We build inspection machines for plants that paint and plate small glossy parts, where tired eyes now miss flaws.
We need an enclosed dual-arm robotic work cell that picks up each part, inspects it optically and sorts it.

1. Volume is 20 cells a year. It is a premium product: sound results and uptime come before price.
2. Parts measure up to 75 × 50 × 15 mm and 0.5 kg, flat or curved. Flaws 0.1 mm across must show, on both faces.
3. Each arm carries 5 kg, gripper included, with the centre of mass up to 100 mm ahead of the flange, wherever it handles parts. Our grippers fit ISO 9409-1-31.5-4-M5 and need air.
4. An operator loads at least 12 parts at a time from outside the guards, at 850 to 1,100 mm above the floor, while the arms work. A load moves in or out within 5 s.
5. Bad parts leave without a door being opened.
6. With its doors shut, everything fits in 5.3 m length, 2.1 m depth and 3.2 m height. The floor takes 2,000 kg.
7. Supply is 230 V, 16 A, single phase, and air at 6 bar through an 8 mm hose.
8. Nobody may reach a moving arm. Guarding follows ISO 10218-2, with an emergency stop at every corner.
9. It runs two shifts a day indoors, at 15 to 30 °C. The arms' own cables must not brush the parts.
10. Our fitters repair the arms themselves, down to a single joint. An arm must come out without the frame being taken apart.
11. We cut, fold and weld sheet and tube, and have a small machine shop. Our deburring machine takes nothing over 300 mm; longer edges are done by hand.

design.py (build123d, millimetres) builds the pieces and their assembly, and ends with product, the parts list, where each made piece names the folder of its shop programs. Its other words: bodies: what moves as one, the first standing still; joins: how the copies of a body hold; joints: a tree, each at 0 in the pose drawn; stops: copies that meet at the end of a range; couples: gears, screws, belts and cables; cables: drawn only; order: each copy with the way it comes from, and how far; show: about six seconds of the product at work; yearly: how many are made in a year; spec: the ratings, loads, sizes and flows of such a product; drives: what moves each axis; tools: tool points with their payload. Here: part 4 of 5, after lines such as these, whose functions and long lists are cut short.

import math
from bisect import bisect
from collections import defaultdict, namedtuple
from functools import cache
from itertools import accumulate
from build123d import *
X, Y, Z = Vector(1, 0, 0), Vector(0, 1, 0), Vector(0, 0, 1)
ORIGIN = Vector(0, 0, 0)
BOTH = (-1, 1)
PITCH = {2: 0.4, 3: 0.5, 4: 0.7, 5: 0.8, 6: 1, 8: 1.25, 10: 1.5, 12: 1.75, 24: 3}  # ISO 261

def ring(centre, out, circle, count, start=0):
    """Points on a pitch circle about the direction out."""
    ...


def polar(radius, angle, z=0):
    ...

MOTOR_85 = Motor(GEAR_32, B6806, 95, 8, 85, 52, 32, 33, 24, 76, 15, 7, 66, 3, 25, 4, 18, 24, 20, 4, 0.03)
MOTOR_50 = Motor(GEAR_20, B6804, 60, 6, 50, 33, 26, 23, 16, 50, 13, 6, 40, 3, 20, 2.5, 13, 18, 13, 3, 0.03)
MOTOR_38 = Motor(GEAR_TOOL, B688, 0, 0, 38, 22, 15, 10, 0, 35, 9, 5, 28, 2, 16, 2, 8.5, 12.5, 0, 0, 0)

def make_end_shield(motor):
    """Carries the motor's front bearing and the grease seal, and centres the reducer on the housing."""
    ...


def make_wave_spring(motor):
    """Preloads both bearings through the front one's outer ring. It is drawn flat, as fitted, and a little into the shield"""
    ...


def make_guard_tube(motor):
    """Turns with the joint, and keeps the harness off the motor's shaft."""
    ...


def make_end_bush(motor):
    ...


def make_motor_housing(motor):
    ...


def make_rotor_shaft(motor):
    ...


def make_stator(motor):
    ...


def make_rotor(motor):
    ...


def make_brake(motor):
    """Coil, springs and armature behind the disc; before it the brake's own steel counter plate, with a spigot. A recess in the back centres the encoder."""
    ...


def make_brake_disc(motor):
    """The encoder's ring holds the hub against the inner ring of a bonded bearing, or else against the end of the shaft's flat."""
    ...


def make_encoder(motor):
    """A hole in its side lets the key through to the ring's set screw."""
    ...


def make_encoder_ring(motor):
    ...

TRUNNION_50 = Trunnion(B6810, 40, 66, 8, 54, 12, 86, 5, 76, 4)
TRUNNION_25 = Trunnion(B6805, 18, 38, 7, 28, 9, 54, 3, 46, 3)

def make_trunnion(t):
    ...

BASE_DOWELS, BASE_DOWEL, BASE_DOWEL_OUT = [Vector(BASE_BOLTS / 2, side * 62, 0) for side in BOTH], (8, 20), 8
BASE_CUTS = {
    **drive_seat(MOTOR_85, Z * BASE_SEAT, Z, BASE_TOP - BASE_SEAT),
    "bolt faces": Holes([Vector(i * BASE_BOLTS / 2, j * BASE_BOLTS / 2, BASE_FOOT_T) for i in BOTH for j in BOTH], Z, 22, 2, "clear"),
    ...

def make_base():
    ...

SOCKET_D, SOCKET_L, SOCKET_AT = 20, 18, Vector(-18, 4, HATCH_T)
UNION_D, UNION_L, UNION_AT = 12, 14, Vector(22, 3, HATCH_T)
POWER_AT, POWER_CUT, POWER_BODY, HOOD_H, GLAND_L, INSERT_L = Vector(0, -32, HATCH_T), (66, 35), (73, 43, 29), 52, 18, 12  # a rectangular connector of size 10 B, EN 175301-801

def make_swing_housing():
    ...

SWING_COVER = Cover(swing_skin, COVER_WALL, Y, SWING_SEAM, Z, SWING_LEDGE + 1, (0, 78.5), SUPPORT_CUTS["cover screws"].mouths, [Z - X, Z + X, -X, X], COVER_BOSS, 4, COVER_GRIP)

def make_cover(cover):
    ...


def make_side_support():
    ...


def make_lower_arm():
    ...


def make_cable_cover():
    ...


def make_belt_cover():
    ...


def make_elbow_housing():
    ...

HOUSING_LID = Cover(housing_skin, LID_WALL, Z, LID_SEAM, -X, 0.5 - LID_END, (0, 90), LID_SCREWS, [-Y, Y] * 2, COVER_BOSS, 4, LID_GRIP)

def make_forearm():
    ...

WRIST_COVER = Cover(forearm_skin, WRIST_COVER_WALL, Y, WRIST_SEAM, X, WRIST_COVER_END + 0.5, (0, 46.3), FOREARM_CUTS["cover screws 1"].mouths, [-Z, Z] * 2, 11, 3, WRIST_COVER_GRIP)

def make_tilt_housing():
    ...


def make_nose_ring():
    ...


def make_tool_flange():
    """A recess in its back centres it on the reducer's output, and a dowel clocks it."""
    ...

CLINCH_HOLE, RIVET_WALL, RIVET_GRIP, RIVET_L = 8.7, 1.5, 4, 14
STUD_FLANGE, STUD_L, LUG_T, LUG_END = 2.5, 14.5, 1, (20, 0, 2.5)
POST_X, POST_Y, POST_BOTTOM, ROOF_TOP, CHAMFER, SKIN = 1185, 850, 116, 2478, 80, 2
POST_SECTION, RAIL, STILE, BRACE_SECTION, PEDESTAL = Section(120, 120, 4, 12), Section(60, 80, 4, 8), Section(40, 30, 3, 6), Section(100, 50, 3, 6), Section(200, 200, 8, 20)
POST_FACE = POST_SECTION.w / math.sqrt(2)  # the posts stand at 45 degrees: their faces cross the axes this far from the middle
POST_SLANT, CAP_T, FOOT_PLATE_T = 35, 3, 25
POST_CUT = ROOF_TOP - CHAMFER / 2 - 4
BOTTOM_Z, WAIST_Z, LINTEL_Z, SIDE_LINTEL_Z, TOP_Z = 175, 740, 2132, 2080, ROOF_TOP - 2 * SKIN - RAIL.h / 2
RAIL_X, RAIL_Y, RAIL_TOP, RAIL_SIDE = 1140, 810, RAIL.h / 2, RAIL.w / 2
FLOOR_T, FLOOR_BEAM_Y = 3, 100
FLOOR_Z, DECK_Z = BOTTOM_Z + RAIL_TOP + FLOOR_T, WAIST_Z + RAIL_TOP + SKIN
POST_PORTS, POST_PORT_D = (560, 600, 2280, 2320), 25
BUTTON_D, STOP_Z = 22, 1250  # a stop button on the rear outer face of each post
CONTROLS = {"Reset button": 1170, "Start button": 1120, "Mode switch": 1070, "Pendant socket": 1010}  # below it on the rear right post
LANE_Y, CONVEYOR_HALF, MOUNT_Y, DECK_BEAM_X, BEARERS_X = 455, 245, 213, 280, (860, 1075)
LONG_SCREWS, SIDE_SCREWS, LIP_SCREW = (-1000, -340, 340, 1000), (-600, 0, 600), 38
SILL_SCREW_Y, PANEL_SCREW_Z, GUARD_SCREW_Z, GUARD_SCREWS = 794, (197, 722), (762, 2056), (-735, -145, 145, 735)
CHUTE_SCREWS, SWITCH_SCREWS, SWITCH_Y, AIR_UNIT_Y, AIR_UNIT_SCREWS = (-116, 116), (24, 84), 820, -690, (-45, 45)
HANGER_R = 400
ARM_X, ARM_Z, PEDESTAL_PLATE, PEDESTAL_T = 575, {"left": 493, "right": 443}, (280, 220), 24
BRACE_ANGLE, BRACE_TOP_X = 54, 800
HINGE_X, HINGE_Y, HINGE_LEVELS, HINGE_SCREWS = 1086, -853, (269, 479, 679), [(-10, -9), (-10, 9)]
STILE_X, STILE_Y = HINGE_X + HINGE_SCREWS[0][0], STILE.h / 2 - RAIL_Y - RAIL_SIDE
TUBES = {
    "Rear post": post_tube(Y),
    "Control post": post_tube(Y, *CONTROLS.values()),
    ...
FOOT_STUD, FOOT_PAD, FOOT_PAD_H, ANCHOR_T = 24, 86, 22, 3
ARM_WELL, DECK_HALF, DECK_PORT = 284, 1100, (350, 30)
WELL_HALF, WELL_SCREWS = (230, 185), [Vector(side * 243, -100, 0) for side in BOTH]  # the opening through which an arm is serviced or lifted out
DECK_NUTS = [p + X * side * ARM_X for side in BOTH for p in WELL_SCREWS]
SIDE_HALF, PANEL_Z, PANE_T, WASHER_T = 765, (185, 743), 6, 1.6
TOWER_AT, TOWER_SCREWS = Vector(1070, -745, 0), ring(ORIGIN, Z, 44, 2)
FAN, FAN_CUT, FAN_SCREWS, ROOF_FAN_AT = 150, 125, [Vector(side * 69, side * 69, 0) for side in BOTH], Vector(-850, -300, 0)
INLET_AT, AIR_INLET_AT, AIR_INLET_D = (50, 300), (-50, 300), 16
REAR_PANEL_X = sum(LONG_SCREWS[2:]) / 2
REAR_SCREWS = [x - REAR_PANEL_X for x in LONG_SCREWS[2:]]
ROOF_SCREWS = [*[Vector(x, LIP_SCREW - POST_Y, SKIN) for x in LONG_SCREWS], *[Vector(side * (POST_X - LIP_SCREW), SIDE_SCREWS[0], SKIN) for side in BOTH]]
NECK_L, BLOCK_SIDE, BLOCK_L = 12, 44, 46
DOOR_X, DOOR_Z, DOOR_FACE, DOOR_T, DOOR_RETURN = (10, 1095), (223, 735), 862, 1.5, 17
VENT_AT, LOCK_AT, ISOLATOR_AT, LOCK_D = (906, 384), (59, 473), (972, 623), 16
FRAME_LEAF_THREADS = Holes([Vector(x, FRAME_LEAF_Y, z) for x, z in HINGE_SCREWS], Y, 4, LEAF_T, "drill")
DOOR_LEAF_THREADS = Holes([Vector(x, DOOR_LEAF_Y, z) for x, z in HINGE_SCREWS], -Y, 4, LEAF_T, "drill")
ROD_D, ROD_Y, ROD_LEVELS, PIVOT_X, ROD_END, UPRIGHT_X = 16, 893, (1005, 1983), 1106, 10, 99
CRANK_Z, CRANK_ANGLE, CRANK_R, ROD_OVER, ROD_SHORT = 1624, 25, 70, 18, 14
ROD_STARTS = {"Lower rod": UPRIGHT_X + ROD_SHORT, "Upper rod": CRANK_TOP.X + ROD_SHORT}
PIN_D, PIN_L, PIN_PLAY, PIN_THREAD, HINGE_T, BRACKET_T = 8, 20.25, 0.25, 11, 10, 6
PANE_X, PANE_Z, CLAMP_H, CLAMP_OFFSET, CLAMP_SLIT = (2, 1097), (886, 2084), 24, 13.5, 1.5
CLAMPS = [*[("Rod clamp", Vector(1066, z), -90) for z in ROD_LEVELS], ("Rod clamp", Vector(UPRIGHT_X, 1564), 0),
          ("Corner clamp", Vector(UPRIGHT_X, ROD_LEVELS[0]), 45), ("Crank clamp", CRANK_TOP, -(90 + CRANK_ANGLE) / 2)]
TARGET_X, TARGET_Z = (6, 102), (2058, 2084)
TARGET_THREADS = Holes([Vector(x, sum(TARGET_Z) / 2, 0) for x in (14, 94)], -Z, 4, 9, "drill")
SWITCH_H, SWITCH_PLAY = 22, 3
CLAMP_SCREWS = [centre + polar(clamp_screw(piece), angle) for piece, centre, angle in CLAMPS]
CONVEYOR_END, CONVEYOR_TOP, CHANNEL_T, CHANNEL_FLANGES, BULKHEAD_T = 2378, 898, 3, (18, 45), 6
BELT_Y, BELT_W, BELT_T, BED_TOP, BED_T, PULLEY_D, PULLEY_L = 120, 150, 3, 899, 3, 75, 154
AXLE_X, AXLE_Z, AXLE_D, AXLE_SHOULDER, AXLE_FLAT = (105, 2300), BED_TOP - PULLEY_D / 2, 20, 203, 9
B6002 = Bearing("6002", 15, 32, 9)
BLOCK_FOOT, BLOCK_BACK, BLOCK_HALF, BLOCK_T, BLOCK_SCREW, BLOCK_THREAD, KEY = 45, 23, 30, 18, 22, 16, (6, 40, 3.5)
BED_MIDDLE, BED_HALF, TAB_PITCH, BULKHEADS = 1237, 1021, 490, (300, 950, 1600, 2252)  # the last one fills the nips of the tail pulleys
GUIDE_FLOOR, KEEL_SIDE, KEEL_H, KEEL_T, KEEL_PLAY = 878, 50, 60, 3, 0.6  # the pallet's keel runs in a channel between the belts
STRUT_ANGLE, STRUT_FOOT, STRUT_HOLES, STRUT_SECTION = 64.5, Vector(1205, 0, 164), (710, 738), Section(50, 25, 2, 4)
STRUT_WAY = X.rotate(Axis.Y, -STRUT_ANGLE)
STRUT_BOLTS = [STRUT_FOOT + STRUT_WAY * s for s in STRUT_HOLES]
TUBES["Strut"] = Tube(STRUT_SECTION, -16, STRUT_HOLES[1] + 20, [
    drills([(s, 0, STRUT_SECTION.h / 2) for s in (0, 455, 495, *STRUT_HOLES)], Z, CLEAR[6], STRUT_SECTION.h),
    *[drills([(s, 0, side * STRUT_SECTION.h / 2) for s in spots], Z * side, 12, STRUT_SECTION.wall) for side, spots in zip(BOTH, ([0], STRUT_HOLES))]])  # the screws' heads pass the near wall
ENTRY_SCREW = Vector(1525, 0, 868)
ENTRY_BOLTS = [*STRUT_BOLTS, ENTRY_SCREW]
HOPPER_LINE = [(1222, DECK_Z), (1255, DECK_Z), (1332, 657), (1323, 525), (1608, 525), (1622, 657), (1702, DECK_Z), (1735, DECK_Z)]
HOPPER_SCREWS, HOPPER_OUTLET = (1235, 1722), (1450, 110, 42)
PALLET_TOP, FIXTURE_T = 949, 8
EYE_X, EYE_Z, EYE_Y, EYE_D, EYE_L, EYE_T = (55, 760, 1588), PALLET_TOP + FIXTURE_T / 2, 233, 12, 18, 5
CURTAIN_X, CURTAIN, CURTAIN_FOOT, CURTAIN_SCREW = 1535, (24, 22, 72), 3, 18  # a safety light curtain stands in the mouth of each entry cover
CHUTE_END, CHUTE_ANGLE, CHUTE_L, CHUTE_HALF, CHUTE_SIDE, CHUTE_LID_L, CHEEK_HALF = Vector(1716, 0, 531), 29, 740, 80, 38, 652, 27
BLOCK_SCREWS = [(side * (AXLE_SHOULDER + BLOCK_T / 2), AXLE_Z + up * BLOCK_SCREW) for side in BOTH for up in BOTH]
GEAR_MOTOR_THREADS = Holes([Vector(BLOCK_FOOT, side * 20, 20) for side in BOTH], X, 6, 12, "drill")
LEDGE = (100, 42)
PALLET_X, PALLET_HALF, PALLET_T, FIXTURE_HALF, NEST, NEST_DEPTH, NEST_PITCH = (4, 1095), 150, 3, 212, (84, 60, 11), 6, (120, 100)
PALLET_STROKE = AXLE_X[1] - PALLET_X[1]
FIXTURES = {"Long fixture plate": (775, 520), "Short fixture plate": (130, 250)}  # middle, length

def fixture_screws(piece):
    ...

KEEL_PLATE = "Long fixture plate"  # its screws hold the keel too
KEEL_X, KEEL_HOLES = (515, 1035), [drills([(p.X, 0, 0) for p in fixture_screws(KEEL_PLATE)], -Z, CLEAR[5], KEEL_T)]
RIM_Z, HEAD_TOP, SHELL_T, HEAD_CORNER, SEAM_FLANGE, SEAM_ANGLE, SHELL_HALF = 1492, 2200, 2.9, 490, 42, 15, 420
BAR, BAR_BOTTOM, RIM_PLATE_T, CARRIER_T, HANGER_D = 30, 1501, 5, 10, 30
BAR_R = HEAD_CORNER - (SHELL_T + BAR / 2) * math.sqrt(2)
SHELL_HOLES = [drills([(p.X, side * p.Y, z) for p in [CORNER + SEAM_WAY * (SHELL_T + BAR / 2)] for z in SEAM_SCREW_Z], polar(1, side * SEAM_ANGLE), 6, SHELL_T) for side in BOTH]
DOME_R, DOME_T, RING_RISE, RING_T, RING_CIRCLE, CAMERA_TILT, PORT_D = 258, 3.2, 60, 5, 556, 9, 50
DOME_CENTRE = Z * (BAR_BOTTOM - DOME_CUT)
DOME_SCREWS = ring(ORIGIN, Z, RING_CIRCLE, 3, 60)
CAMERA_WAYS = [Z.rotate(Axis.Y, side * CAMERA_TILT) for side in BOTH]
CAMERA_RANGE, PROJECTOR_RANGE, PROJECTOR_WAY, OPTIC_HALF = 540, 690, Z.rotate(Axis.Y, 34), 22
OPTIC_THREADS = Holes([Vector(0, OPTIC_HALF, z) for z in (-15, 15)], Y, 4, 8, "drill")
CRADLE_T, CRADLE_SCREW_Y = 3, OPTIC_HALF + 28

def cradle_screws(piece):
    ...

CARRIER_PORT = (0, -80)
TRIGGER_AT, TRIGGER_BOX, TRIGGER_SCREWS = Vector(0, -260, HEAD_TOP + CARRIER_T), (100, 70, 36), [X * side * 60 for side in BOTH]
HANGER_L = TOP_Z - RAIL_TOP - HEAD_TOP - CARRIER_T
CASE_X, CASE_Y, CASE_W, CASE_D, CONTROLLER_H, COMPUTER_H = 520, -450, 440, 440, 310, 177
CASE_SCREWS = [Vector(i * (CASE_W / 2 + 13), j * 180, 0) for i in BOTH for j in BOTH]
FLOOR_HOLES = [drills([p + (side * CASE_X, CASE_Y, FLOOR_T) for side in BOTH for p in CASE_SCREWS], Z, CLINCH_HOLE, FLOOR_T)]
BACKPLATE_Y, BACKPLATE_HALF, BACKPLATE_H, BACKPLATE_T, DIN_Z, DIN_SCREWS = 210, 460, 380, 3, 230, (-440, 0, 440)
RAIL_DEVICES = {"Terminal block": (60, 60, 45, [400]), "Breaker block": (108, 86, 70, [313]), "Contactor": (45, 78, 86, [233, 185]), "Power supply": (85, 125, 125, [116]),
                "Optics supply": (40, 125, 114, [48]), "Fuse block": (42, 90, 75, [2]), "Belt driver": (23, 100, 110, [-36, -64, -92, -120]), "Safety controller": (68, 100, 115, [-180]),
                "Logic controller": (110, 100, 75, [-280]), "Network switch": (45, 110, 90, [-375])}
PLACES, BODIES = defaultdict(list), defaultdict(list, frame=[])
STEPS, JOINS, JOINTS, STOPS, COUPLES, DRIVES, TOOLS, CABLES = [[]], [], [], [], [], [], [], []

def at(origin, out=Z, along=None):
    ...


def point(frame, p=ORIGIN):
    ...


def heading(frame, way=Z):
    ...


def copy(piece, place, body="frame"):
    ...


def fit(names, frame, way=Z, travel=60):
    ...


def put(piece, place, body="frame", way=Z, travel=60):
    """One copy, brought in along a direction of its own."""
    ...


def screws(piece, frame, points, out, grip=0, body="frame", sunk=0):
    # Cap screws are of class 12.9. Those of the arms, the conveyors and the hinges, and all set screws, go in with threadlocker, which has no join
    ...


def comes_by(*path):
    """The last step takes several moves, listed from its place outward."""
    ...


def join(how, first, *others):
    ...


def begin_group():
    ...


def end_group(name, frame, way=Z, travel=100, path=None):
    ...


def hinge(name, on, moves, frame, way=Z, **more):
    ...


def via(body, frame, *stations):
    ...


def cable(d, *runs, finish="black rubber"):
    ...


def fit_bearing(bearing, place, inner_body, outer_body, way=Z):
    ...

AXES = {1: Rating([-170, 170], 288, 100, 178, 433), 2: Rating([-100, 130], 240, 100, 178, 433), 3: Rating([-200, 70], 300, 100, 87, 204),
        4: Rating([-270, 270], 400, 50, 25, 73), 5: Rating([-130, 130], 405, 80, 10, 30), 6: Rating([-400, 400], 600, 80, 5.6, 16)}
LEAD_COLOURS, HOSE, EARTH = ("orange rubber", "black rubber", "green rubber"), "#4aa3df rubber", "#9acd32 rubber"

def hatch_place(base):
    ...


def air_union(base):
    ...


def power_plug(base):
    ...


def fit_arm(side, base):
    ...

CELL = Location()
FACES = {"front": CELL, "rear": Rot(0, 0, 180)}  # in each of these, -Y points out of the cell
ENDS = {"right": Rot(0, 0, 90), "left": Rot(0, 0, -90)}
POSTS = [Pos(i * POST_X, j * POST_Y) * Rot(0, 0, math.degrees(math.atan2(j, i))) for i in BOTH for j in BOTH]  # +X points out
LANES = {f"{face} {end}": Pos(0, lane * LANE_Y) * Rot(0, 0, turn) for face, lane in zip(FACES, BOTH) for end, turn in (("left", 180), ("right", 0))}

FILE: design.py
HANDS = {"left": -1, "right": 1}
# Both bases face the head, so that the sector which axis 1 can't reach lies between the lanes
ARMS = {"left": Pos(-ARM_X, 0, ARM_Z["left"]), "right": Pos(ARM_X, 0, ARM_Z["right"]) * Rot(0, 0, 180)}


def on_post(k, z):
    out = (-Y, X, Y, X)[k]
    return POSTS[k] * at(out * POST_SECTION.w / 2 + Z * z, out)


POST_DEVICES = [*[("Stop button", k, on_post(k, STOP_Z)) for k in range(len(POSTS))], *[(piece, 3, on_post(3, z)) for piece, z in CONTROLS.items()]]
EARTH_Z, CORD_X, CORD_LOW = 540, (200, 700), 300  # earth studs, and the cabinet doors' check cords
LUGS = {}


def fit_stud(name, lug, place, on, body="frame"):
    LUGS[name] = place * Pos(Z * STUD_FLANGE)
    join("weld", on, put("Weld stud", place, body, travel=20))
    put(lug, LUGS[name], body, travel=20)
    put("Nyloc nut M6", LUGS[name] * Pos(Z * LUG_T), body, travel=20)


def clinch(sheet, frame, points, out):
    join("press", sheet, *fit([copy("Clinch nut M6", frame * at(p, out)) for p in points], frame, out, 10))


def fit_rivet_nuts():
    for piece, tube in TUBES.items():
        for k, place in enumerate(PLACES[piece], 1):
            for holes in (holes for holes in tube.holes if holes.kind == "rivet nut"):
                nuts = [copy(f"Rivet nut M{holes.d - 2 * RIVET_WALL:g}", place * at(p, holes.out)) for p in holes.mouths]
                join("crimp", f"{piece}-{k}", *fit(nuts, place, holes.out))


def weld(piece, place, partners, way=Z):
    name = fit([copy(piece, place)], CELL, way, 200)[0]
    join("weld", name, *partners)
    return name


def fit_frame():
    """MAG-welded, then powder-coated as one; lugs, rivet nuts, bushes and feet follow the coat."""
    posts = fit([copy(piece, post * at(ORIGIN, Y, Z)) for piece, post in zip(("Left front post", "Rear post", "Right front post", "Control post"), POSTS)], CELL)
    for post, name in zip(POSTS, posts):
        weld("Foot plate", post * Pos(Z * POST_BOTTOM), [name], -Z)
    pairs = {"front": posts[::2], "rear": posts[::-2]}

    def level(pieces, z):
        return [weld(piece, face * Pos(0, -RAIL_Y, z), pairs[name]) for piece, (name, face) in zip(pieces, FACES.items())]

    def across(piece, z, rails, places=None):
        return [weld(piece, place * Pos(Z * z), rails) for place in places or [end * Pos(0, -RAIL_X) for end in ENDS.values()]]

    bottom = level(("Front rail", "Rear rail"), BOTTOM_Z)
    sides = across("Bottom side rail", BOTTOM_Z, bottom)
    beams = [weld("Floor beam", face * Pos(0, -FLOOR_BEAM_Y, BOTTOM_Z), sides) for face in FACES.values()]
    for side, base in ARMS.items():
        for face, rail, beam in zip(BOTH, bottom, beams):
            weld("Floor tie", at((base.position.X, 0, BOTTOM_Z), Z, Y * face), [rail, beam])
        begin_group()  # the plate is faced and drilled once it is welded to its tube
        pedestal = put(f"{side.title()} pedestal", at((base.position.X, 0, 0), Y, Z))
        weld("Pedestal plate", base * Pos(-Z * PEDESTAL_T), [pedestal])
        end_group(f"{side} pedestal", CELL)
        join("weld", pedestal, *beams)
    for (name, face), rail, beam in zip(FACES.items(), bottom, beams):
        place = face * Pos(Z * (FLOOR_Z - FLOOR_T))
        begin_group()
        clinch(weld("Floor", place, [rail, beam]), place, [p - Z * FLOOR_T for p in FLOOR_HOLES[0].mouths], -Z)
        end_group(f"{name} floor", CELL)
    for name, lane in LANES.items():
        for side in BOTH:
            y = side * (CONVEYOR_HALF + SKIN + STRUT_SECTION.h + BRACKET_T / 2) + BRACKET_T / 2
            weld("Strut lug", lane * at(Y * y, -Y), [sides["left" in name]])
    stiles = [weld(piece, at((x, STILE_Y, 0), Y, Z), bottom[:1]) for piece, x in (("Hinge stile", -STILE_X), ("Mullion", 0), ("Hinge stile", STILE_X))]
    waist = level(["Waist rail"] * 2, WAIST_Z)
    join("weld", waist[0], *stiles)
    weld("Inlet plate", REAR_PLANE, [bottom[1], waist[1]], Y)
    across("Waist side rail", WAIST_Z + SKIN, waist)
    across("Deck beam", WAIST_Z, waist, [end * Pos(0, -DECK_BEAM_X) for end in ENDS.values()])
    across("Deck bearer", WAIST_Z + RAIL_TOP - STILE.h / 2, waist, [end * Pos(0, -x) for end in ENDS.values() for x in BEARERS_X])
    lintels = level(["Lintel"] * 2, LINTEL_Z)
    for (name, face), lintel in zip(FACES.items(), lintels):
        for (hand, side), post in zip(HANDS.items(), pairs[name]):
            down = (X * side).rotate(Axis.Y, side * BRACE_ANGLE)
            weld(f"{hand.title()} brace", face * at((side * BRACE_TOP_X, -RAIL_Y, LINTEL_Z - RAIL_TOP), -Y * side, down), [lintel, post], heading(face, Y))
            for z in ROD_LEVELS:
                weld("Hinge bracket", face * Pos(side * PIVOT_X, -ROD_Y, z - ROD_D / 2 + PIN_L + HINGE_T / 2) * Rot(0, 90 - 90 * side, 0), [post], heading(face, -Y))
    across("Side lintel", SIDE_LINTEL_Z, lintels)
    top = level(["Top rail"] * 2, TOP_Z)
    across("Top side rail", TOP_Z, top)
    across("Roof beam", TOP_Z, top, [Pos(polar(HANGER_R, angle).X, 0) * Rot(0, 0, 90) for angle in (60, 180)])
    for post, name in zip(POSTS, posts):
        weld("Post cap", post * Pos(Z * POST_CUT) * Rot(0, POST_SLANT, 0), [name])
    fit_stud("frame", "Earth lug", at((RAIL_X, -700, BOTTOM_Z + RAIL_TOP), Z, Y), sides[0])
    for hand, side in HANDS.items():
        fit_stud(f"{hand} anchor", "Cord eye", at((side * CORD_X[1], -RAIL_Y, WAIST_Z - RAIL_TOP), -Z, -X * side), waist[0])
    fit_rivet_nuts()
    for k, post in enumerate(POSTS, 1):
        join("snap", posts[k - 1], *fit([copy("Cable bush 25", post * at((-POST_SECTION.w / 2, 0, z), -X)) for z in POST_PORTS], post, -X))
        begin_group()
        put("Levelling foot", post)
        put("Anchor plate", post, travel=150)
        put("Jam nut M24", post * Pos(Z * (FOOT_PAD_H + ANCHOR_T)), travel=150)
        end_group(f"foot {k}", post, -Z)


# ---------------------------------------------------------------- Cabinet
CONTROLLERS = {hand: face * Pos(-CASE_X, CASE_Y, FLOOR_Z) for hand, face in zip(HANDS, FACES.values())}
COMPUTER = FACES["rear"] * Pos(CASE_X, CASE_Y, FLOOR_Z)
BACKPLATE = Pos(CASE_X, CASE_Y + 2 * CASE_SCREWS[0].Y, FLOOR_Z)  # the switchgear faces the right door
DIN_RAIL = BACKPLATE * at((0, BACKPLATE_Y, DIN_Z), -Y)
DOOR_PLANE = at(-Y * DOOR_FACE, -Y)
SIDE_PLANES = [end * at(-Y * (RAIL_X + RAIL_SIDE), -Y) for end in ENDS.values()]
REAR_PLANE = FACES["rear"] * at(-Y * (RAIL_Y + RAIL_SIDE), -Y)


def fit_electrics():
    fit_panel_device("Mains inlet", "Inlet terminal block", REAR_PLANE * Pos(*INLET_AT, SKIN), SKIN)
    put("Air inlet", REAR_PLANE * Pos(*AIR_INLET_AT, SKIN))
    put("Lock nut", REAR_PLANE * at(AIR_INLET_AT, -Z))
    begin_group()
    put("Backplate", BACKPLATE)
    rail = put("DIN rail", DIN_RAIL)
    screws("Button screw M5x12", DIN_RAIL, [X * x for x in DIN_SCREWS], Z, 1)
    fit([copy("Nyloc nut M5", DIN_RAIL * at((x, 0, -BACKPLATE_T), -Z)) for x in DIN_SCREWS], DIN_RAIL, -Z)
    for piece, (*_, spots) in RAIL_DEVICES.items():
        for x in spots:
            join("clamp", put(piece, DIN_RAIL * Pos(X * x), way=-X, travel=x + 520), rail)
    end_group("backplate", CELL, path=[[0, 0, 10], [0, -500, 0]])
    screws("Button screw M6x10", BACKPLATE, [p for p in CASE_SCREWS if p.Y > 0], Z, BACKPLATE_T)
    for piece, place in (*[("Arm controller", place) for place in CONTROLLERS.values()], ("Image computer", COMPUTER)):
        put(piece, place, way=-Y, travel=700)
        screws("Button screw M6x10", place, CASE_SCREWS, Z, 3)


def fit_panel_device(front, back, place, t, body="frame"):
    put(front, place, body)
    put(back, place * Pos(-Z * t), body, -Z, 30)


def fit_fan(place, t, body="frame"):
    put("Filter fan", place, body)
    screws("Button screw M4x6", place, FAN_SCREWS, -Z, t, body)


def fit_cabinet_door(hand, side):
    body, cam = f"{hand} cabinet door", f"{hand} lock"
    pivots = [Pos(side * HINGE_X, HINGE_Y, z) * Rot(0, 90 - 90 * side, 0) for z in HINGE_LEVELS]
    lock = DOOR_PLANE * Pos(side * LOCK_AT[0], LOCK_AT[1]) * Rot(0, 0, 90 + 90 * side)
    begin_group()
    door = put(f"{hand.title()} cabinet door", DOOR_PLANE, body)
    fit_stud(body, "Earth lug", DOOR_PLANE * at((side * 1030, EARTH_Z, -DOOR_T), -Z, Y), door, body)
    fit_stud(f"{hand} cord", "Cord eye", DOOR_PLANE * at((side * CORD_X[0], 660, -DOOR_T), -Z, -Y), door, body)
    for pivot in pivots:
        leaf = fit([copy("Hinge frame leaf", pivot), copy("Hinge door leaf", pivot, body)], pivot, Y)[0]
        screws("Button screw M4x6", pivot, DOOR_LEAF_THREADS.mouths, -Y, DOOR_T, body)
    fit_fan(DOOR_PLANE * Pos(side * VENT_AT[0], VENT_AT[1]), DOOR_T, body)
    put("Lock body", lock, body)
    put("Lock nut", lock * at(-Z * DOOR_T, -Z), body)
    if side > 0:
        fit_panel_device("Isolator handle", "Isolator block", DOOR_PLANE * Pos(*ISOLATOR_AT), DOOR_T, body)
    end_group(body, DOOR_PLANE)
    for pivot in pivots:
        screws("Screw M4x35", pivot, FRAME_LEAF_THREADS.mouths, Y, STILE.h)
    tongue = put("Lock cam", lock, cam)
    comes_by(Y * 100, Z * 500)  # the tongue is screwed to its barrel while the door stands open
    cable(2, via("frame", LUGS[f"{hand} anchor"], (LUG_END, X)), via(body, CELL, ((side * sum(CORD_X) / 2, -RAIL_Y, CORD_LOW), -X * side)), via(body, LUGS[f"{hand} cord"], (LUG_END, -X)), finish="steel")
    hinge(cam, body, cam, lock, holds_by=[tongue, tongue.replace("cam", "body")])
    hinge(body, "frame", body, pivots[0], range=[0, 90], after={cam: 90})
    # The check cord comes taut just before the hinges' own stop, and takes the hand's force
    STOPS.extend([{"joint": body, "at": 0, "between": [door, "Mullion-1"]}, {"joint": body, "at": 90, "between": [door, leaf]}])


# ---------------------------------------------------------------- Optical head
THIRDS = [Rot(0, 0, angle) for angle in (0, 120, 240)]
CAMERAS = [at(DOME_CENTRE + way * CAMERA_RANGE, way) for way in CAMERA_WAYS]
PROJECTORS = [third * at(DOME_CENTRE + PROJECTOR_WAY * PROJECTOR_RANGE, PROJECTOR_WAY) for third in THIRDS]


def fit_head():
    hangers = ring(Z * HEAD_TOP, Z, 2 * HANGER_R, 3, 60)
    begin_group()
    put("Carrier", CELL)
    fit([copy("Hanger", Pos(p + Z * CARRIER_T)) for p in hangers], CELL)
    screws("Screw M10x30", CELL, hangers, -Z)
    put("Trigger box", Pos(TRIGGER_AT))
    screws("Button screw M6x12", Pos(TRIGGER_AT), TRIGGER_SCREWS, Z, CRADLE_T)
    for piece, frame, device, places in (("Camera bracket", CELL, "Camera", CAMERAS), *[("Projector cradle", third, "Projector", [p]) for third, p in zip(THIRDS, PROJECTORS)]):
        put(piece, frame, way=-Z)
        screws("Button screw M6x12", frame, cradle_screws(piece), -Z, CRADLE_T)
        for place in places:
            put(device, place, way=-Z)
            screws("Screw M4x10", place, OPTIC_THREADS.mouths, Y, CRADLE_T)
    fit([copy("Corner bar", third * Pos(polar(BAR_R, 60)) * Rot(0, 0, SEAM_ANGLE)) for third in THIRDS], CELL, -Z)
    screws("Screw M8x25", CELL, ring(Z * HEAD_TOP, Z, 2 * BAR_R, 3, 60), Z, CARRIER_T)
    begin_group()
    put("Rim plate", Pos(Z * (BAR_BOTTOM - RIM_PLATE_T)))
    dome = put("Dome", Pos(DOME_CENTRE))
    join("glue", dome, *[put("Port baffle", at(DOME_CENTRE, way)) for way in CAMERA_WAYS])
    fit([copy("Spacer", Pos(p + Z * BAR_BOTTOM)) for p in DOME_SCREWS], CELL)
    put("Dome ring", Pos(DOME_CENTRE + Z * RING_RISE))
    screws("Screw M5x50", Pos(DOME_CENTRE + Z * RING_RISE), DOME_SCREWS, Z, RING_T)
    end_group("dome", CELL, -Z, 300)
    screws("Button screw M8x20", CELL, ring(Z * BAR_BOTTOM, Z, 2 * BAR_R, 3, 60), -Z, RIM_PLATE_T)
    for third in THIRDS:
        put("Head shell", third, way=X, travel=450)
        for holes in SHELL_HOLES:
            screws("Button screw M5x10", third, holes.mouths, holes.out)
    end_group("optical head", CELL, path=[[0, 0, -320], [0, -1700, 0]])
    screws("Screw M10x25", CELL, hangers, Z, CARRIER_T + HANGER_L + RAIL.wall)


# ---------------------------------------------------------------- Conveyors
HOPPER_LANE = "front left"
BELT_FEED = math.radians(PULLEY_D + BELT_T) / 2  # mm a degree

def fit_axle(name, lane, x, driven):
    place = lane * at((x, 0, AXLE_Z), Y, Z)
    begin_group()
    axle, pulleys = put("Axle", place, name), []
    if driven:
        put("Key", place, name, X)
        motor = fit([copy("Gear motor", lane * Pos(x, 0, AXLE_Z)), copy("Gear motor sleeve", place, name)], place, Z, 260)
        DRIVES.append({"joint": name, "by": motor, "rated": 6, "peak": 14, "speed": 420})
    for side in BOTH:
        pulleys.append(put("Belt pulley", place * Pos(Z * side * BELT_Y), name, Z * side, 200))
        put("Set screw M8x20", place * at((AXLE_FLAT + 20, 0, side * BELT_Y), X), name)
        seat = lane * at((x, side * AXLE_SHOULDER, AXLE_Z), Y * side)
        inner, outer = fit_bearing(B6002, seat, name, "frame")
        join("press", inner, axle)
        join("press", outer, put("Bearing block", seat))
    end_group(name, lane, -X if driven else Z, 300)
    hinge(name, "frame", name, place)
    return pulleys


def eye_places(lane):
    """Photo-eyes stand on the rail nearer the front, and look across the lane at the height of the fixture plates' edges, so that they see a pallet full or empty."""
    return [at(Vector(point(lane, X * x)) - Y * (EYE_Y - EYE_T / 2), -Y) for x in EYE_X]


def curtain_places(lane):
    return [lane * at((CURTAIN_X, side * EYE_Y, CONVEYOR_TOP), Z, X * side) for side in BOTH]


def fit_conveyor(name, lane):
    begin_group()
    bulkheads, rails = fit([copy("Bulkhead", lane * Pos(X * x)) for x in BULKHEADS], lane), []
    for side, hand in zip(BOTH, ("Right", "Left")):
        begin_group()
        rails.append(weld(f"{hand} conveyor rail", lane, bulkheads))
        clinch(rails[-1], lane, [p + Y * side * (CONVEYOR_HALF - CHANNEL_T) for p in ENTRY_BOLTS], -Y * side)
        if name == HOPPER_LANE:
            clinch(rails[-1], lane, [(x, side * MOUNT_Y, DECK_Z + CHANNEL_T) for x in HOPPER_SCREWS], Z)
        end_group(f"{name} {hand.lower()} rail", lane, Y * side)
    weld("Drive bulkhead", lane * Pos(X * (AXLE_X[0] + BLOCK_FOOT)), rails, heading(lane, -X))
    end_plate = weld("End plate", lane * Pos(X * (CONVEYOR_END - BULKHEAD_T)), rails, heading(lane, X))
    for side, rail in zip(BOTH, rails):
        ledge = Pos(CONVEYOR_END - BULKHEAD_T, side * (CONVEYOR_HALF - CHANNEL_T - LEDGE[1] / 2), AXLE_Z - BLOCK_HALF - BULKHEAD_T)
        weld("Block ledge", lane * ledge, [rail, end_plate], heading(lane, -Y * side))
        comes_by(Vector(heading(lane, -Y * side)) * 60, Z * 200)
    weld("Cross tie", lane, rails, -Z)
    guide = weld("Guide channel", lane, bulkheads)
    stops = [weld("Pallet stop", lane * Pos(X * x), [guide]) for x in (KEEL_X[0] - BULKHEAD_T, KEEL_X[1] + PALLET_STROKE)]
    for side in BOTH:
        weld("Belt bed", Pos(*point(lane, (BED_MIDDLE, side * BELT_Y, BED_TOP))), bulkheads)
    near, far = rails[::-1 if "left" in name else 1]
    for eye in eye_places(lane):
        weld("Eye bracket", eye, [near])
        weld("Reflector post", Pos(eye.position + (0, 2 * EYE_Y - EYE_T / 2, CONVEYOR_TOP - CHANNEL_T)), [far])
    head, tail = (fit_axle(f"{name} {kind}", lane, x, kind == "drive") for kind, x in zip(("drive", "tail"), AXLE_X))
    screws("Screw M6x16", lane, [(AXLE_X[0] + BLOCK_FOOT, y, z) for y, z in BLOCK_SCREWS], X, BULKHEAD_T)
    screws("Screw M6x16", lane * Pos(AXLE_X[0], 0, AXLE_Z), GEAR_MOTOR_THREADS.mouths, X, BULKHEAD_T)
    fit([copy("Nut M6", lane * at((CONVEYOR_END - BULKHEAD_T, y, z), -X)) for y, z in BLOCK_SCREWS], lane, Z, 80)
    screws("Hex screw M6x45", lane, [(CONVEYOR_END, y, z) for y, z in BLOCK_SCREWS], X)  # these tension the belts
    belts = [copy("Conveyor belt", lane * at((AXLE_X[0], side * BELT_Y - BELT_W / 2, AXLE_Z), Y)) for side in BOTH]
    STEPS[-1].append({"put": belts, "in_place": "threaded"})  # and spliced there
    COUPLES.extend({"follows": f"{name} tail", "drive": f"{name} drive", "between": pair, "belt": belt} for *pair, belt in zip(tail, head, belts))
    fit([copy("Photo-eye", eye * Pos(0, EYE_Z, EYE_T)) for eye in eye_places(lane)], CELL, -Y)
    for place in curtain_places(lane):
        put("Light curtain", place)
        screws("Screw M3x8", place, [X * side * CURTAIN_SCREW for side in BOTH], Z, CURTAIN_FOOT)
    end_group(f"{name} conveyor", lane, X, 1300)
    for side in BOTH:
        screws("Screw M8x20", lane, [(x, side * MOUNT_Y, DECK_Z) for x in (DECK_BEAM_X, RAIL_X)], Z, CHANNEL_T)
        comes_by(Z * 240, Vector(heading(lane, X)) * 1100)
    return stops


def fit_pallet(body, lane, stops):
    begin_group()
    put("Pallet", lane, body)
    keel = put("Pallet keel", lane * at(Z * (PALLET_TOP - PALLET_T), -Z), body)
    for piece in FIXTURES:
        grip = PALLET_T + KEEL_T * (piece == KEEL_PLATE)
        put(piece, lane, body)
        screws("Button screw M5x25" if piece == KEEL_PLATE else "Button screw M5x20", lane, fixture_screws(piece), Z, FIXTURE_T, body)
        fit([copy("Nyloc nut M5", lane * at(p - Z * grip, -Z), body) for p in fixture_screws(piece)], lane, -Z)
    end_group(body, lane, path=[list(Vector(heading(lane, X)) * PALLET_STROKE), [0, 0, 200]])
    # It lies on the belts, which carry it by friction, and they creep on until the keel lies on its stop
    JOINTS.append({"name": body, "type": "slide", "on": "frame", "moves": body, "at": point(lane, (sum(PALLET_X) / 2, 0, BED_TOP + BELT_T)), "axis": heading(lane, X),
                   "range": [0, PALLET_STROKE], "lifts_off": True})
    STOPS.extend({"joint": body, "at": end, "between": [keel, stop]} for end, stop in zip((0, PALLET_STROKE), stops))


def fit_chute_and_hopper():
    begin_group()
    slope, cheeks = Pos(CHUTE_END) * Rot(0, CHUTE_ANGLE, 0), fit([copy("Chute cheek", Pos(RAIL_X, 0, DECK_Z) * turn) for turn in FACES.values()], CELL)
    weld("Chute apron", CELL, cheeks)
    weld("Chute lid", slope, [weld("Reject chute", slope, cheeks)])
    end_group("chute", CELL, path=[[0, 0, 10], [300, 0, 0]])
    screws("Screw M8x20", CELL, [(RAIL_X, y, DECK_Z) for y in CHUTE_SCREWS], Z, BRACKET_T)
    lane = LANES[HOPPER_LANE]
    begin_group()
    wall = put("Hopper wall", lane)
    for side in BOTH:
        weld("Hopper side", lane * at(Y * (side * (CONVEYOR_HALF - SKIN / 2) + SKIN / 2), -Y), [wall], heading(lane, Y * side))
    weld("Hopper outlet", lane * Pos(HOPPER_OUTLET[0], 0, HOPPER_LINE[3][1] - SKIN - HOPPER_OUTLET[2]), [wall], -Z)
    end_group("hopper", lane, -Z)
    screws("Button screw M6x10", lane, [(x, side * MOUNT_Y, DECK_Z) for x in HOPPER_SCREWS for side in BOTH], -Z, SKIN)


def fit_struts(lane):
    put("Entry cover", lane, travel=250)
    for side in BOTH:
        y = side * (CONVEYOR_HALF + SKIN)
        screws("Button screw M6x10", lane, [ENTRY_SCREW + Y * y], Y * side)
        fit([copy("Strut", lane * at(STRUT_FOOT + Y * (y + side * STRUT_SECTION.h / 2), Y * side, STRUT_WAY))], lane, X, 1300)
        screws("Button screw M6x12", lane, [p + Y * y for p in STRUT_BOLTS], Y * side, STRUT_SECTION.wall, sunk=STRUT_SECTION.h)
        screws("Button screw M6x8", lane, [STRUT_FOOT + Y * (y + side * STRUT_SECTION.h)], -Y * side, STRUT_SECTION.wall, sunk=STRUT_SECTION.h)


# ---------------------------------------------------------------- Guards and hood
ROOF_FAN = FACES["rear"] * Pos(ROOF_FAN_AT + Z * ROOF_TOP)
AIR_UNIT = at((RAIL_X - RAIL_SIDE, AIR_UNIT_Y, SIDE_LINTEL_Z), -X, -Y)
POST_CORNER = Vector(POST_X - PIVOT_X, POST_Y + POST_FACE - POST_SECTION.r * math.sqrt(2) - ROD_Y)
DOOR_SWING = round(180 - POST_CORNER.get_angle(X) - math.degrees(math.asin((POST_SECTION.r + ROD_D / 2) / POST_CORNER.length)), 1)  # until both rods lie on the post's rounded corner


def switch_place(face, side):
    return face * Pos(side * sum(SWITCH_SCREWS) / 2, -SWITCH_Y, LINTEL_Z - RAIL_TOP - SKIN)


def fit_panels():
    for name, piece, plane, spots, earth_x in (*[(f"{end} panel", "Side panel", plane, SIDE_SCREWS, 0) for end, plane in zip(ENDS, SIDE_PLANES)],
                                               *[(f"rear {hand} panel", "Rear panel", REAR_PLANE * Pos(-X * side * REAR_PANEL_X), REAR_SCREWS, -side * 230) for hand, side in HANDS.items()]):
        begin_group()
        fit_stud(name, "Earth lug", plane * at((earth_x, EARTH_Z, 0), -Z, Y), put(piece, plane))
        end_group(name, plane, travel=60)
        screws("Button screw M6x16", plane, [(x, z) for x in spots for z in PANEL_SCREW_Z], Z, SKIN)
    for piece, _, place in POST_DEVICES:
        put(piece, place)


def fit_weldment(name, place, first, *others):
    """Each piece is welded to the one before it."""
    begin_group()
    last = put(first, place)
    for piece in others:
        last = weld(piece, place, [last])
    end_group(name, place, -Y, 200)


def fit_hood():
    put("Air service unit", AIR_UNIT, way=-X)
    screws("Button screw M6x16", AIR_UNIT, [X * x for x in AIR_UNIT_SCREWS], Z, 4)
    for (name, end), plane in zip(ENDS.items(), SIDE_PLANES):
        put("Chute guard" if name == "right" else "Side guard", plane, way=Y, travel=1800)
        fit_weldment(f"{name} hood", end * Pos(0, -POST_X), "Side soffit", "Hood side")
        fit([copy("Washer M6", plane * Pos(x, GUARD_SCREW_Z[0], PANE_T)) for x in GUARD_SCREWS], plane, Z, 20)
        for z, grip in zip(GUARD_SCREW_Z, (PANE_T + WASHER_T, PANE_T + SKIN)):
            screws("Button screw M6x20", plane, [(x, z) for x in GUARD_SCREWS], Z, grip)
    for name, face in FACES.items():
        fit_weldment(f"{name} sill", face, "Sill web", "Sill", "Door rebate")
        screws("Button screw M6x16", face, [(x, -SILL_SCREW_Y, DECK_Z) for x in LONG_SCREWS], Z, SKIN)
        comes_by(Z * 200, -Y * 300)
        fit_weldment(f"{name} hood", face * Pos(0, -POST_Y), "Front soffit", "Hood front")
        screws("Button screw M6x16", face, [(x, LIP_SCREW - POST_Y, LINTEL_Z - RAIL_TOP) for x in LONG_SCREWS], -Z, SKIN)
    for piece, face in zip(("Front roof", "Rear roof"), FACES.values()):
        begin_group()
        put(piece, face * Pos(Z * (ROOF_TOP - SKIN)))
        if piece == "Front roof":
            put("Signal tower", Pos(TOWER_AT + Z * ROOF_TOP))
            screws("Button screw M4x8", Pos(TOWER_AT + Z * ROOF_TOP), TOWER_SCREWS, -Z, SKIN)
        else:
            fit_fan(ROOF_FAN, SKIN)
        end_group(piece.lower(), face)
        screws("Button screw M6x16", face * Pos(Z * (ROOF_TOP - SKIN)), ROOF_SCREWS, Z)
    screws("Button screw M6x16", CELL, [(side * (POST_X - LIP_SCREW), 0, ROOF_TOP - SKIN) for side in BOTH], Z)


def fit_guard_door(body, face, side):
    flat, outside = face * at(-Y * ROD_Y, -Y * side, X * side), face * at(Y * (CLAMP_H / 2 - ROD_Y), -Y)
    switch = put("Door switch", switch_place(face, side), way=-Y)
    screws("Screw M4x30", face, [(side * x, -SWITCH_Y, LINTEL_Z - RAIL_TOP - SKIN) for x in SWITCH_SCREWS], -Z, SWITCH_H)
    begin_group()
    clamps = [copy(piece, outside * Pos(side * p.X, p.Y) * Rot(0, 0, 90 + side * (angle - 90)), body) for piece, p, angle in CLAMPS]
    cranked = put("Cranked rod", flat, body)
    fit(clamps[2:4], flat, -Y, 620)
    fit(clamps[4:], flat, polar(1, 90 - CRANK_ANGLE))
    lower, upper = fit([copy(piece, flat * Pos(Y * z), body) for piece, z in zip(ROD_STARTS, ROD_LEVELS)], flat, X)
    fit(clamps[:2], flat, X, 80)
    pane = put("Door pane", flat * Pos(Z * (-side * (CLAMP_H + PANE_T) / 2 - PANE_T / 2)), body, -Z * side)
    screws("Button screw M6x40", outside, [(side * p.X, p.Y) for p in CLAMP_SCREWS], Z, CLAMP_H, body)
    for piece, depth in (("Washer M6", PANE_T), ("Nyloc nut M6", PANE_T + WASHER_T)):
        fit([copy(piece, outside * at((side * p.X, p.Y, -depth), -Z), body) for p in CLAMP_SCREWS], outside, -Z)
    for clamp, rods in zip(clamps, ([lower], [upper], [cranked], [lower, cranked], [upper, cranked])):
        join("clamp", clamp, *rods)
    target = outside if side > 0 else outside * Pos(Y * sum(TARGET_Z)) * Rot(0, 0, 180)
    armature = put("Switch target", target, body)
    screws("Button screw M4x14", target, TARGET_THREADS.mouths, -Z, PANE_T, body)
    end_group(body, outside)
    put("Hinge spacer", face * Pos(side * PIVOT_X, -ROD_Y, ROD_LEVELS[0] + ROD_D / 2 + PIN_PLAY), way=-Y)  # the lower hinge alone sets the door's height
    for z in ROD_LEVELS[::-1]:
        put("Shoulder screw", face * at((side * PIVOT_X, -ROD_Y, z - ROD_D / 2), -Z), travel=40)
    hinge(body, "frame", body, face * Pos(side * PIVOT_X, -ROD_Y, ROD_LEVELS[0]), Z * side, range=[0, DOOR_SWING])
    post = f"{body.split()[1].title()} front post-1" if body.startswith("front") else "Control post-1" if side < 0 else "Rear post-1"
    rebate = f"Door rebate-{1 + body.startswith('rear')}"
    STOPS.extend({"joint": body, "at": angle, "between": pair} for angle, pair in ((0, [armature, switch]), (0, [pane, rebate]), (DOOR_SWING, [lower, post])))


def fit_deck(name, face):
    under = face * Pos(Z * (DECK_Z - SKIN))
    begin_group()
    deck = put("Deck", under)
    clinch(deck, under, DECK_NUTS, -Z)
    join("snap", deck, *fit([copy("Cable bush 30", face * Pos(side * DECK_PORT[0], -LANE_Y, DECK_Z)) for side in BOTH], face))
    end_group(f"{name} deck", face, path=[[0, 0, 10], point(face, -Y * 950)])
    for side in BOTH:
        place = face * Pos(side * ARM_X, 0, DECK_Z)
        put("Well plate", place, way=-Y, travel=200)
        screws("Button screw M6x8", place, WELL_SCREWS, Z, SKIN)


def fit_cell():
    fit_frame()
    fit_head()
    for k, (side, base) in enumerate(ARMS.items(), 1):
        join("press", f"Pedestal plate-{k}", *fit([copy("Dowel 8x20", base * Pos(p + Z * (BASE_DOWEL_OUT - BASE_DOWEL[1]))) for p in BASE_DOWELS], base))
        begin_group()
        fit_arm(side, base)
        end_group(f"{side} arm", base, path=[[0, 0, BASE_DOWEL_OUT + 2], [0, -602, 0], [0, 0, DECK_Z - ARM_Z[side]], [0, -900, 0]])
        for mouth in BASE_CUTS["bolts"].mouths:
            screws("Screw M12x35", base, [mouth], Z)
        put("Power plug", power_plug(base), travel=30)
    fit_electrics()
    for hand, side in HANDS.items():
        fit_cabinet_door(hand, side)
    fit_panels()
    for name, face in FACES.items():
        fit_deck(name, face)
    for name, lane in LANES.items():
        fit_pallet(f"{name} pallet", lane, fit_conveyor(name, lane))
    fit_chute_and_hopper()
    fit_hood()
    for lane in LANES.values():
        fit_struts(lane)
    for name, face in FACES.items():
        for hand, side in HANDS.items():
            fit_guard_door(f"{name} {hand} door", face, side)


# ---------------------------------------------------------------- Wiring of the cell
LINK_D = {0.5: 5, 1.5: 7, 2.5: 8}  # the cables between the rail's devices, by the mm2 of their cores
DOOR_LOOP_W, DOOR_LOOP_H = 76, 120  # the isolator's two cables hang in a loop, which pays out as the door opens


def wire(d, *corners, end_body="frame", finish="grey rubber"):
    """A cable along straight runs, with bends of four diameters' radius."""
    corners = [Vector(p) for p, last in zip(corners, (ORIGIN, *corners)) if (Vector(p) - Vector(last)).length > 1]
    ways = [(b - a).normalized() for a, b in zip(corners, corners[1:])]
    stations = [(corners[0], ways[0])]
    for corner, before, after in zip(corners[1:], ways, ways[1:]):
        stations += [(corner - before * (4 * d), before), (corner + after * (4 * d), after)]
    cable(d, via("frame", CELL, *stations), via(end_body, CELL, (corners[-1], ways[-1])), finish=finish)


def terminal(piece, x=0, k=0, rise=180):
    """From a rail device's terminal straight up to the runs under the deck, or down."""
    _, height, _, spots = RAIL_DEVICES[piece]
    return [Vector(point(DIN_RAIL, (spots[k] + x, y, 22))) for y in (math.copysign(height / 2, rise), rise)]


def run_to(start, x, y):
    """On from start, back over the backplate, then along the cell and across it."""
    last = start[-1]
    lane = last.Y + 90 + abs(x) % 70
    return [*start, (last.X, lane, last.Z), (x, lane, last.Z), (x, y, last.Z)]


def up_post(post, port, shift):
    low, high = POST_PORTS[port], POST_PORTS[port + 2]
    return [point(post, (x, shift, z)) for x, z in ((-150, low), (20 * port, low), (20 * port, high), (-150, high))]


def onto(frame, spot, way, length):
    """The last run into a device."""
    return [point(frame, Vector(spot) + way * length), point(frame, spot)]


def to_post(start, k, port, shift):
    """From a rail device along the cabinet's end, and up post k."""
    x, y, _ = POSTS[k].position
    return [*run_to(start, math.copysign(1020 + shift, x), math.copysign(640, y)), *up_post(POSTS[k], port, shift)]


def wire_cabinet():
    inlet, mains = point(REAR_PLANE, (*INLET_AT, -BLOCK_L)), terminal("Terminal block", rise=INLET_AT[1] - FLOOR_Z - DIN_Z)[::-1]
    wire(10, inlet, (inlet[0], mains[0].Y - 90, inlet[2]), mains[0] - Y * 90, *mains, finish="black rubber")
    for piece, shift in (("Terminal block", 10), ("Breaker block", -10)):
        bend, end = map(Vector, onto(DOOR_PLANE, (ISOLATOR_AT[0] + shift, ISOLATOR_AT[1], -DOOR_T - BLOCK_L), -Z, DOOR_LOOP_W / 2))
        loop = [bend + Y * DOOR_LOOP_W, bend + (0, DOOR_LOOP_W, -DOOR_LOOP_H), bend - Z * DOOR_LOOP_H, bend]
        wire(9, *terminal(piece, 20, rise=ISOLATOR_AT[1] - FLOOR_Z - DIN_Z), *loop, end, end_body="right cabinet door", finish="black rubber")
    power = [(1.5, ("Breaker block", -10, 0), ("Contactor", 10, 0)), (1.5, ("Contactor", 18, 0), ("Contactor", 10, 1)), (1.5, ("Breaker block", -40, 0), ("Power supply", 30, 0)),
             (1.5, ("Breaker block", -30, 0), ("Optics supply", 0, 0)), (2.5, ("Power supply", 10, 0), ("Fuse block", 16, 0)), (2.5, ("Fuse block", 8, 0), ("Contactor", 2, 0)),
             *[(1.5, ("Contactor", 3 - 7 * k, 1), ("Belt driver", 4, k)) for k in range(4)]]
    control = [(("Fuse block", 0, 0), ("Safety controller", 20, 0)), *[(("Safety controller", -10 * k, 0), ("Contactor", 18 * side, k)) for k, side in enumerate(BOTH)],
               (("Fuse block", -8, 0), ("Logic controller", 40, 0)), (("Safety controller", -22, 0), ("Logic controller", 20, 0)),
               *[(("Logic controller", -8 * k, 0), ("Belt driver", -4, k)) for k in range(4)], (("Fuse block", -16, 0), ("Network switch", -10, 0)), (("Logic controller", -45, 0), ("Network switch", 10, 0))]
    rise = -80
    for section, first, second in (*power, *[(0.5, *ends) for ends in control]):  # two cores each, earth with the mains, and two more for each contactor's mirror contact
        rise -= LINK_D[section]
        wire(LINK_D[section], *terminal(*first, rise=rise), *terminal(*second, rise=rise)[::-1], finish="blue rubber")
    wire(LINK_D[2.5], *terminal("Contactor", 2, 0, 90), *terminal("Contactor", -16, 1, 90)[::-1], finish="blue rubber")  # the belts' 24 V, from the first contactor to the second
    wire(4, *terminal("Terminal block", 22, rise=-200), *onto(LUGS["frame"], LUG_END, X, 50), finish=EARTH)
    for k, name in enumerate(("left cabinet door", "right cabinet door", "left panel", "right panel", "rear left panel", "rear right panel")):
        x, y, _ = point(LUGS[name], Z * 120)
        wire(4, *run_to(terminal("Terminal block", 8 * k - 26, rise=212), x, y), *onto(LUGS[name], LUG_END, X, 60), end_body=name if name in BODIES else "frame", finish=EARTH)
    for hand, side in HANDS.items():
        wire(4, *run_to(terminal("Fuse block", 10 * side, rise=205), side * VENT_AT[0], -730), *onto(DOOR_PLANE, (side * VENT_AT[0], VENT_AT[1] + 60, -50), -Z, 82), end_body=f"{hand} cabinet door")
    for piece, y, d in (("Breaker block", 0, 8), ("Network switch", 30, 5)):
        start = terminal(piece, -16, rise=160)
        wire(d, *run_to(start, -100 - y, -CASE_Y - y), *onto(COMPUTER, (-150, y, COMPUTER_H), Z, start[-1].Z - FLOOR_Z - COMPUTER_H))


def wire_arms():
    high = 660
    for k, (hand, side) in enumerate(HANDS.items()):
        controller, base = CONTROLLERS[hand], ARMS[hand]
        for n, (piece, which, d) in enumerate((("Contactor", 1, 8), ("Safety controller", 0, 5), ("Network switch", 0, 5), ("Fuse block", 0, 5))):
            start = terminal(piece, 6 * side, which, 170 + 10 * n)
            drop = onto(controller, (0, 90 + 30 * n, CONTROLLER_H), Z, start[-1].Z - FLOOR_Z - CONTROLLER_H)
            wire(d, *run_to(start, side * (20 + 10 * n), drop[0][1]), *drop)
        for x, d, (bend, end) in ((-120, 13, onto(power_plug(base), Z * (HOOD_H + GLAND_L), Z, 60)), (-100, 7, onto(hatch_place(base), SOCKET_AT + Z * SOCKET_L, Z, 45))):
            over, start = onto(controller, (x, 40 - x, CONTROLLER_H), Z, high - FLOOR_Z - CONTROLLER_H)
            wire(d, start, over, (bend[0], *over[1:]), (*bend[:2], high), bend, end, finish="black rubber")
        bend, union = onto(air_union(base), Z * UNION_L, Z, 30)
        wire(6, *onto(AIR_UNIT, (-14 - 10 * k, 30, 52), Y, 100)[::-1], *up_post(POSTS[2], 0, 6.5 * side)[::-1], (1000, -400 + 8 * k, 640), (bend[0], -400 + 8 * k, 640), (*bend[:2], 640), bend, union, finish=HOSE)
    bend, inlet = onto(REAR_PLANE, (*AIR_INLET_AT, SKIN - UNION_L), -Z, 120)
    wire(8, inlet, bend, (*bend[:2], POST_PORTS[1]), (980, bend[1], POST_PORTS[1]), (1040, -580, POST_PORTS[1]), *up_post(POSTS[2], 1, 0), *onto(AIR_UNIT, (20, 30, 52), Y, 100), finish=HOSE)


def wire_conveyors():
    for k, lane in enumerate(LANES.values()):
        port = Vector(point(lane, (DECK_PORT[0], 0, DECK_Z)))
        wire(6, *terminal("Belt driver", 0, k, 225), port - Z * 109, *onto(lane, (AXLE_X[0] + BLOCK_FOOT + 120, 0, AXLE_Z - 31), X, DECK_PORT[0] - AXLE_X[0] - BLOCK_FOOT - 120), finish="orange rubber")
        for n, eye in enumerate(eye_places(lane)):
            through, tail = port + polar(9, 210 + 60 * n), Vector(point(eye, (0, EYE_Z - EYE_D / 2, -10)))
            wire(3, *terminal("Logic controller", 12 * k + 4 * n - 40, rise=235), through - Z * 99, through + Z * 17, (tail.X, tail.Y, DECK_Z + 17), tail)
        for n, curtain in enumerate(curtain_places(lane)):
            through, tail = port + polar(9, 60 + 60 * n), Vector(point(curtain, -Y * 12))
            wire(3, *terminal("Safety controller", 8 * k + 4 * n - 30, rise=240), through - Z * 94, through + Z * 12, (tail.X, tail.Y, DECK_Z + 12), tail, finish="yellow rubber")


def wire_head():
    trigger, edge, middle = Pos(TRIGGER_AT), TRIGGER_BOX[1] / 2, TRIGGER_BOX[2] / 2
    for k, (place, spot) in enumerate((*[(camera, Z * 30) for camera in CAMERAS], *[(projector, Z * 60) for projector in PROJECTORS])):
        data, power = (Vector(*CARRIER_PORT) + polar(30, 72 * k + turn) for turn in (0, 36))
        for through, x, run in ((data, -6, [*onto(COMPUTER, (20 * k, -150, COMPUTER_H), Z, 170)[::-1], *up_post(POSTS[1], k // 3, 6 * (k % 3 - 1)), data + Z * POST_PORTS[2]]),
                                (power, 6, [*onto(trigger, (16 * k - 32, edge, middle), Y, 40)[::-1], power + Z * (TRIGGER_AT.Z + middle)])):
            inside = [through + Z * (HEAD_TOP - 60)]
            if k > 1:
                inside += [inside[0] + X * math.copysign(170, place.position.X), point(THIRDS[k - 2], (280, -10, HEAD_TOP - 60))]
            wire(5, *run, *inside, *onto(place, spot + X * x, Z, 45))
    for piece, x, d, shift in (("Optics supply", 0, 7, -7), ("Logic controller", 48, 4, 7)):
        wire(d, *to_post(terminal(piece, x, rise=175), 3, 0, shift), *onto(trigger, (TRIGGER_BOX[0] / 2, 2 * shift, middle), X, 60))
    wire(4, *to_post(terminal("Fuse block", rise=165), 3, 1, -8), *onto(ROOF_FAN, (56, 56, -50), -Z, 100))
    wire(5, *to_post(terminal("Logic controller", 30, rise=198), 2, 1, 7), *onto(CELL, TOWER_AT + Z * ROOF_TOP, -Z, 100))


def wire_stop_circuit():
    for n, ((_, k, place), shift) in enumerate(zip(POST_DEVICES, (7, 7, -7, -5, -2, 1, 4, 7))):
        wire(4, *to_post(terminal("Safety controller", 4 * n, rise=192), k, 1, shift)[:-2], *onto(place, -Z * NECK_L, -Z, 55), finish="yellow rubber")
    previous = to_post(terminal("Safety controller", 28, rise=165), 3, 0, 0)
    for face in (FACES["rear"], FACES["front"]):
        first, second = (switch_place(face, side) for side in BOTH)
        wire(6, *previous, point(first, (-20, 66, 190)), *onto(first, (-20, 14, -12), Y, 52), finish="yellow rubber")
        wire(4, *onto(first, (20, 14, -12), Y, 20)[::-1], *onto(second, (-20, 14, -12), Y, 20), finish="yellow rubber")
        previous = [*onto(second, (20, 14, -12), Y, 52)[::-1], point(second, (20, 66, 190))]
    wire(5, *to_post(terminal("Safety controller", 32, rise=198), 2, 0, 0), *onto(AIR_UNIT, (0, 30, 36), Y, 120), finish="yellow rubber")


fit_cell()
wire_cabinet()
wire_arms()
wire_conveyors()
wire_head()
wire_stop_circuit()


def pose(side, *angles):
    return {f"{side} axis {n}": angle for n, angle in zip(AXES, angles)}


SHOW = [{"move": {**pose("left", -112, 10, 26, 0, 54, 0), **pose("right", -22, 6, 24, 0, 60, 0)}, "seconds": 1.2},
        {"move": pose("left", -40, 8, 0, 0, 0, 0), "seconds": 0.6},
        {"move": pose("left", 0, 18, -30, 0, -78, 180), "seconds": 0.8},
        {"move": pose("left", 0, 18, -30, 35, -60, -200), "seconds": 0.8},
        {"move": {**pose("left", 112, 8, 12, 0, 70, 0), **pose("right", 50, 4, 0, 0, 0, 0)}, "seconds": 1},
        {"move": {**pose("left", 112, 10, 26, 0, 54, 0), **pose("right", 90, 21, -41, 0, -70, 180)}, "seconds": 0.8},
        {"move": pose("right", 90, 21, -41, -35, -55, -200), "seconds": 0.8},
        {"move": {**pose("left", 90, 0, 0, 0, 0, 0), **pose("right", 90, 4, 0, 0, 0, 0)}, "seconds": 0.5},
        {"move": {**pose("left", 0, 0, 0, 0, 0, 0), **pose("right", 0, 0, 0, 0, 0, 0), **{f"{name} drive": 400 for name in LANES}, **{f"{name} pallet": round(400 * BELT_FEED) for name in LANES}}, "seconds": 1}]


def copies(piece, shape):
    return [place * shape for place in PLACES[piece]]


def made(folder, material, finish, **more):
    return {"folder": folder, "material": material, "finish": finish, **more}


def bought(name, grams, finish, **more):
    return {"bought": name, "grams": grams, "finish": finish, **more}


def tapped(*features):
    return [{"male": False, "d": holes.d, "pitch": PITCH[holes.d], "from": tuple(p), "to": tuple(p - holes.out * holes.depth)} for holes in features for p in holes.mouths]


def stud(d, pitch, z0, z1):
    return {"male": True, "d": d, "pitch": pitch, "from": [0, 0, z0], "to": [0, 0, z1]}


PAINTED, ARM_WHITE = "#dededb paint", "#cfd0ce paint"

if __name__ == "__main__":
    assembly = Compound(children=[
        *copies("Base", make_base()),  # Base
        *copies("Swing housing", make_swing_housing()),  # Swing housing
        *copies("Side support", make_side_support()),  # Side support
        *copies("Swing cover", make_cover(SWING_COVER)),  # Swing cover
        *copies("Lower arm", make_lower_arm()),  # Lower arm
        *copies("Cable cover", make_cable_cover()),  # Cable cover
        *copies("Belt cover", make_belt_cover()),  # Belt cover
        *copies("Elbow housing", make_elbow_housing()),  # Elbow housing
        *copies("Forearm", make_forearm()),  # Forearm
        *copies("Housing lid", make_cover(HOUSING_LID)),  # Housing lid
        *copies("Wrist cover", make_cover(WRIST_COVER)),  # Wrist cover
        *copies("Tilt housing", make_tilt_housing()),  # Tilt housing
        *copies("Nose ring", make_nose_ring()),  # Nose ring
        *copies("Tool flange", make_tool_flange()),  # Tool flange
        *copies("Trunnion 50", make_trunnion(TRUNNION_50)),  # Trunnion 50
        *copies("Trunnion 25", make_trunnion(TRUNNION_25)),  # Trunnion 25
        *copies("Motor housing 85", make_motor_housing(MOTOR_85)),  # Motor housing 85
        *copies("Motor housing 50", make_motor_housing(MOTOR_50)),  # Motor housing 50
        *copies("Rotor shaft 85", make_rotor_shaft(MOTOR_85)),  # Rotor shaft 85
        *copies("End shield 85", make_end_shield(MOTOR_85)),  # End shield 85
        *copies("Wave spring 42", make_wave_spring(MOTOR_85)),  # Wave spring 42
        *copies("Stator 85", make_stator(MOTOR_85)),  # Stator 85
        *copies("Rotor 85", make_rotor(MOTOR_85)),  # Rotor 85

        *copies("Brake 85", make_brake(MOTOR_85)),  # Brake 85
        *copies("Brake disc 85", make_brake_disc(MOTOR_85)),  # Brake disc 85
        *copies("Encoder 85", make_encoder(MOTOR_85)),  # Encoder 85
        *copies("Encoder ring 85", make_encoder_ring(MOTOR_85)),  # Encoder ring 85
        *copies("Guard tube 22", make_guard_tube(MOTOR_85)),  # Guard tube 22
        *copies("End bush 22", make_end_bush(MOTOR_85)),  # End bush 22
        *copies("Rotor shaft 50", make_rotor_shaft(MOTOR_50)),  # Rotor shaft 50
        *copies("End shield 50", make_end_shield(MOTOR_50)),  # End shield 50
        *copies("Wave spring 32", make_wave_spring(MOTOR_50)),  # Wave spring 32
        *copies("Stator 50", make_stator(MOTOR_50)),  # Stator 50
        *copies("Rotor 50", make_rotor(MOTOR_50)),  # Rotor 50
        *copies("Brake 50", make_brake(MOTOR_50)),  # Brake 50
        *copies("Brake disc 50", make_brake_disc(MOTOR_50)),  # Brake disc 50
        *copies("Encoder 50", make_encoder(MOTOR_50)),  # Encoder 50
        *copies("Encoder ring 50", make_encoder_ring(MOTOR_50)),  # Encoder ring 50
        *copies("Guard tube 14", make_guard_tube(MOTOR_50)),  # Guard tube 14
        *copies("End bush 14", make_end_bush(MOTOR_50)),  # End bush 14
        *copies("Rotor shaft 38", make_rotor_shaft(MOTOR_38)),  # Rotor shaft 38
        *copies("End shield 38", make_end_shield(MOTOR_38)),  # End shield 38
        *copies("Wave spring 16", make_wave_spring(MOTOR_38)),  # Wave spring 16
        *copies("Stator 38", make_stator(MOTOR_38)),  # Stator 38
        *copies("Rotor 38", make_rotor(MOTOR_38)),  # Rotor 38
        *copies("Brake 38", make_brake(MOTOR_38)),  # Brake 38
        *copies("Brake disc 38", make_brake_disc(MOTOR_38)),  # Brake disc 38
        *copies("Encoder 38", make_encoder(MOTOR_38)),  # Encoder 38
        *copies("Encoder ring 38", make_encoder_ring(MOTOR_38)),  # Encoder ring 38
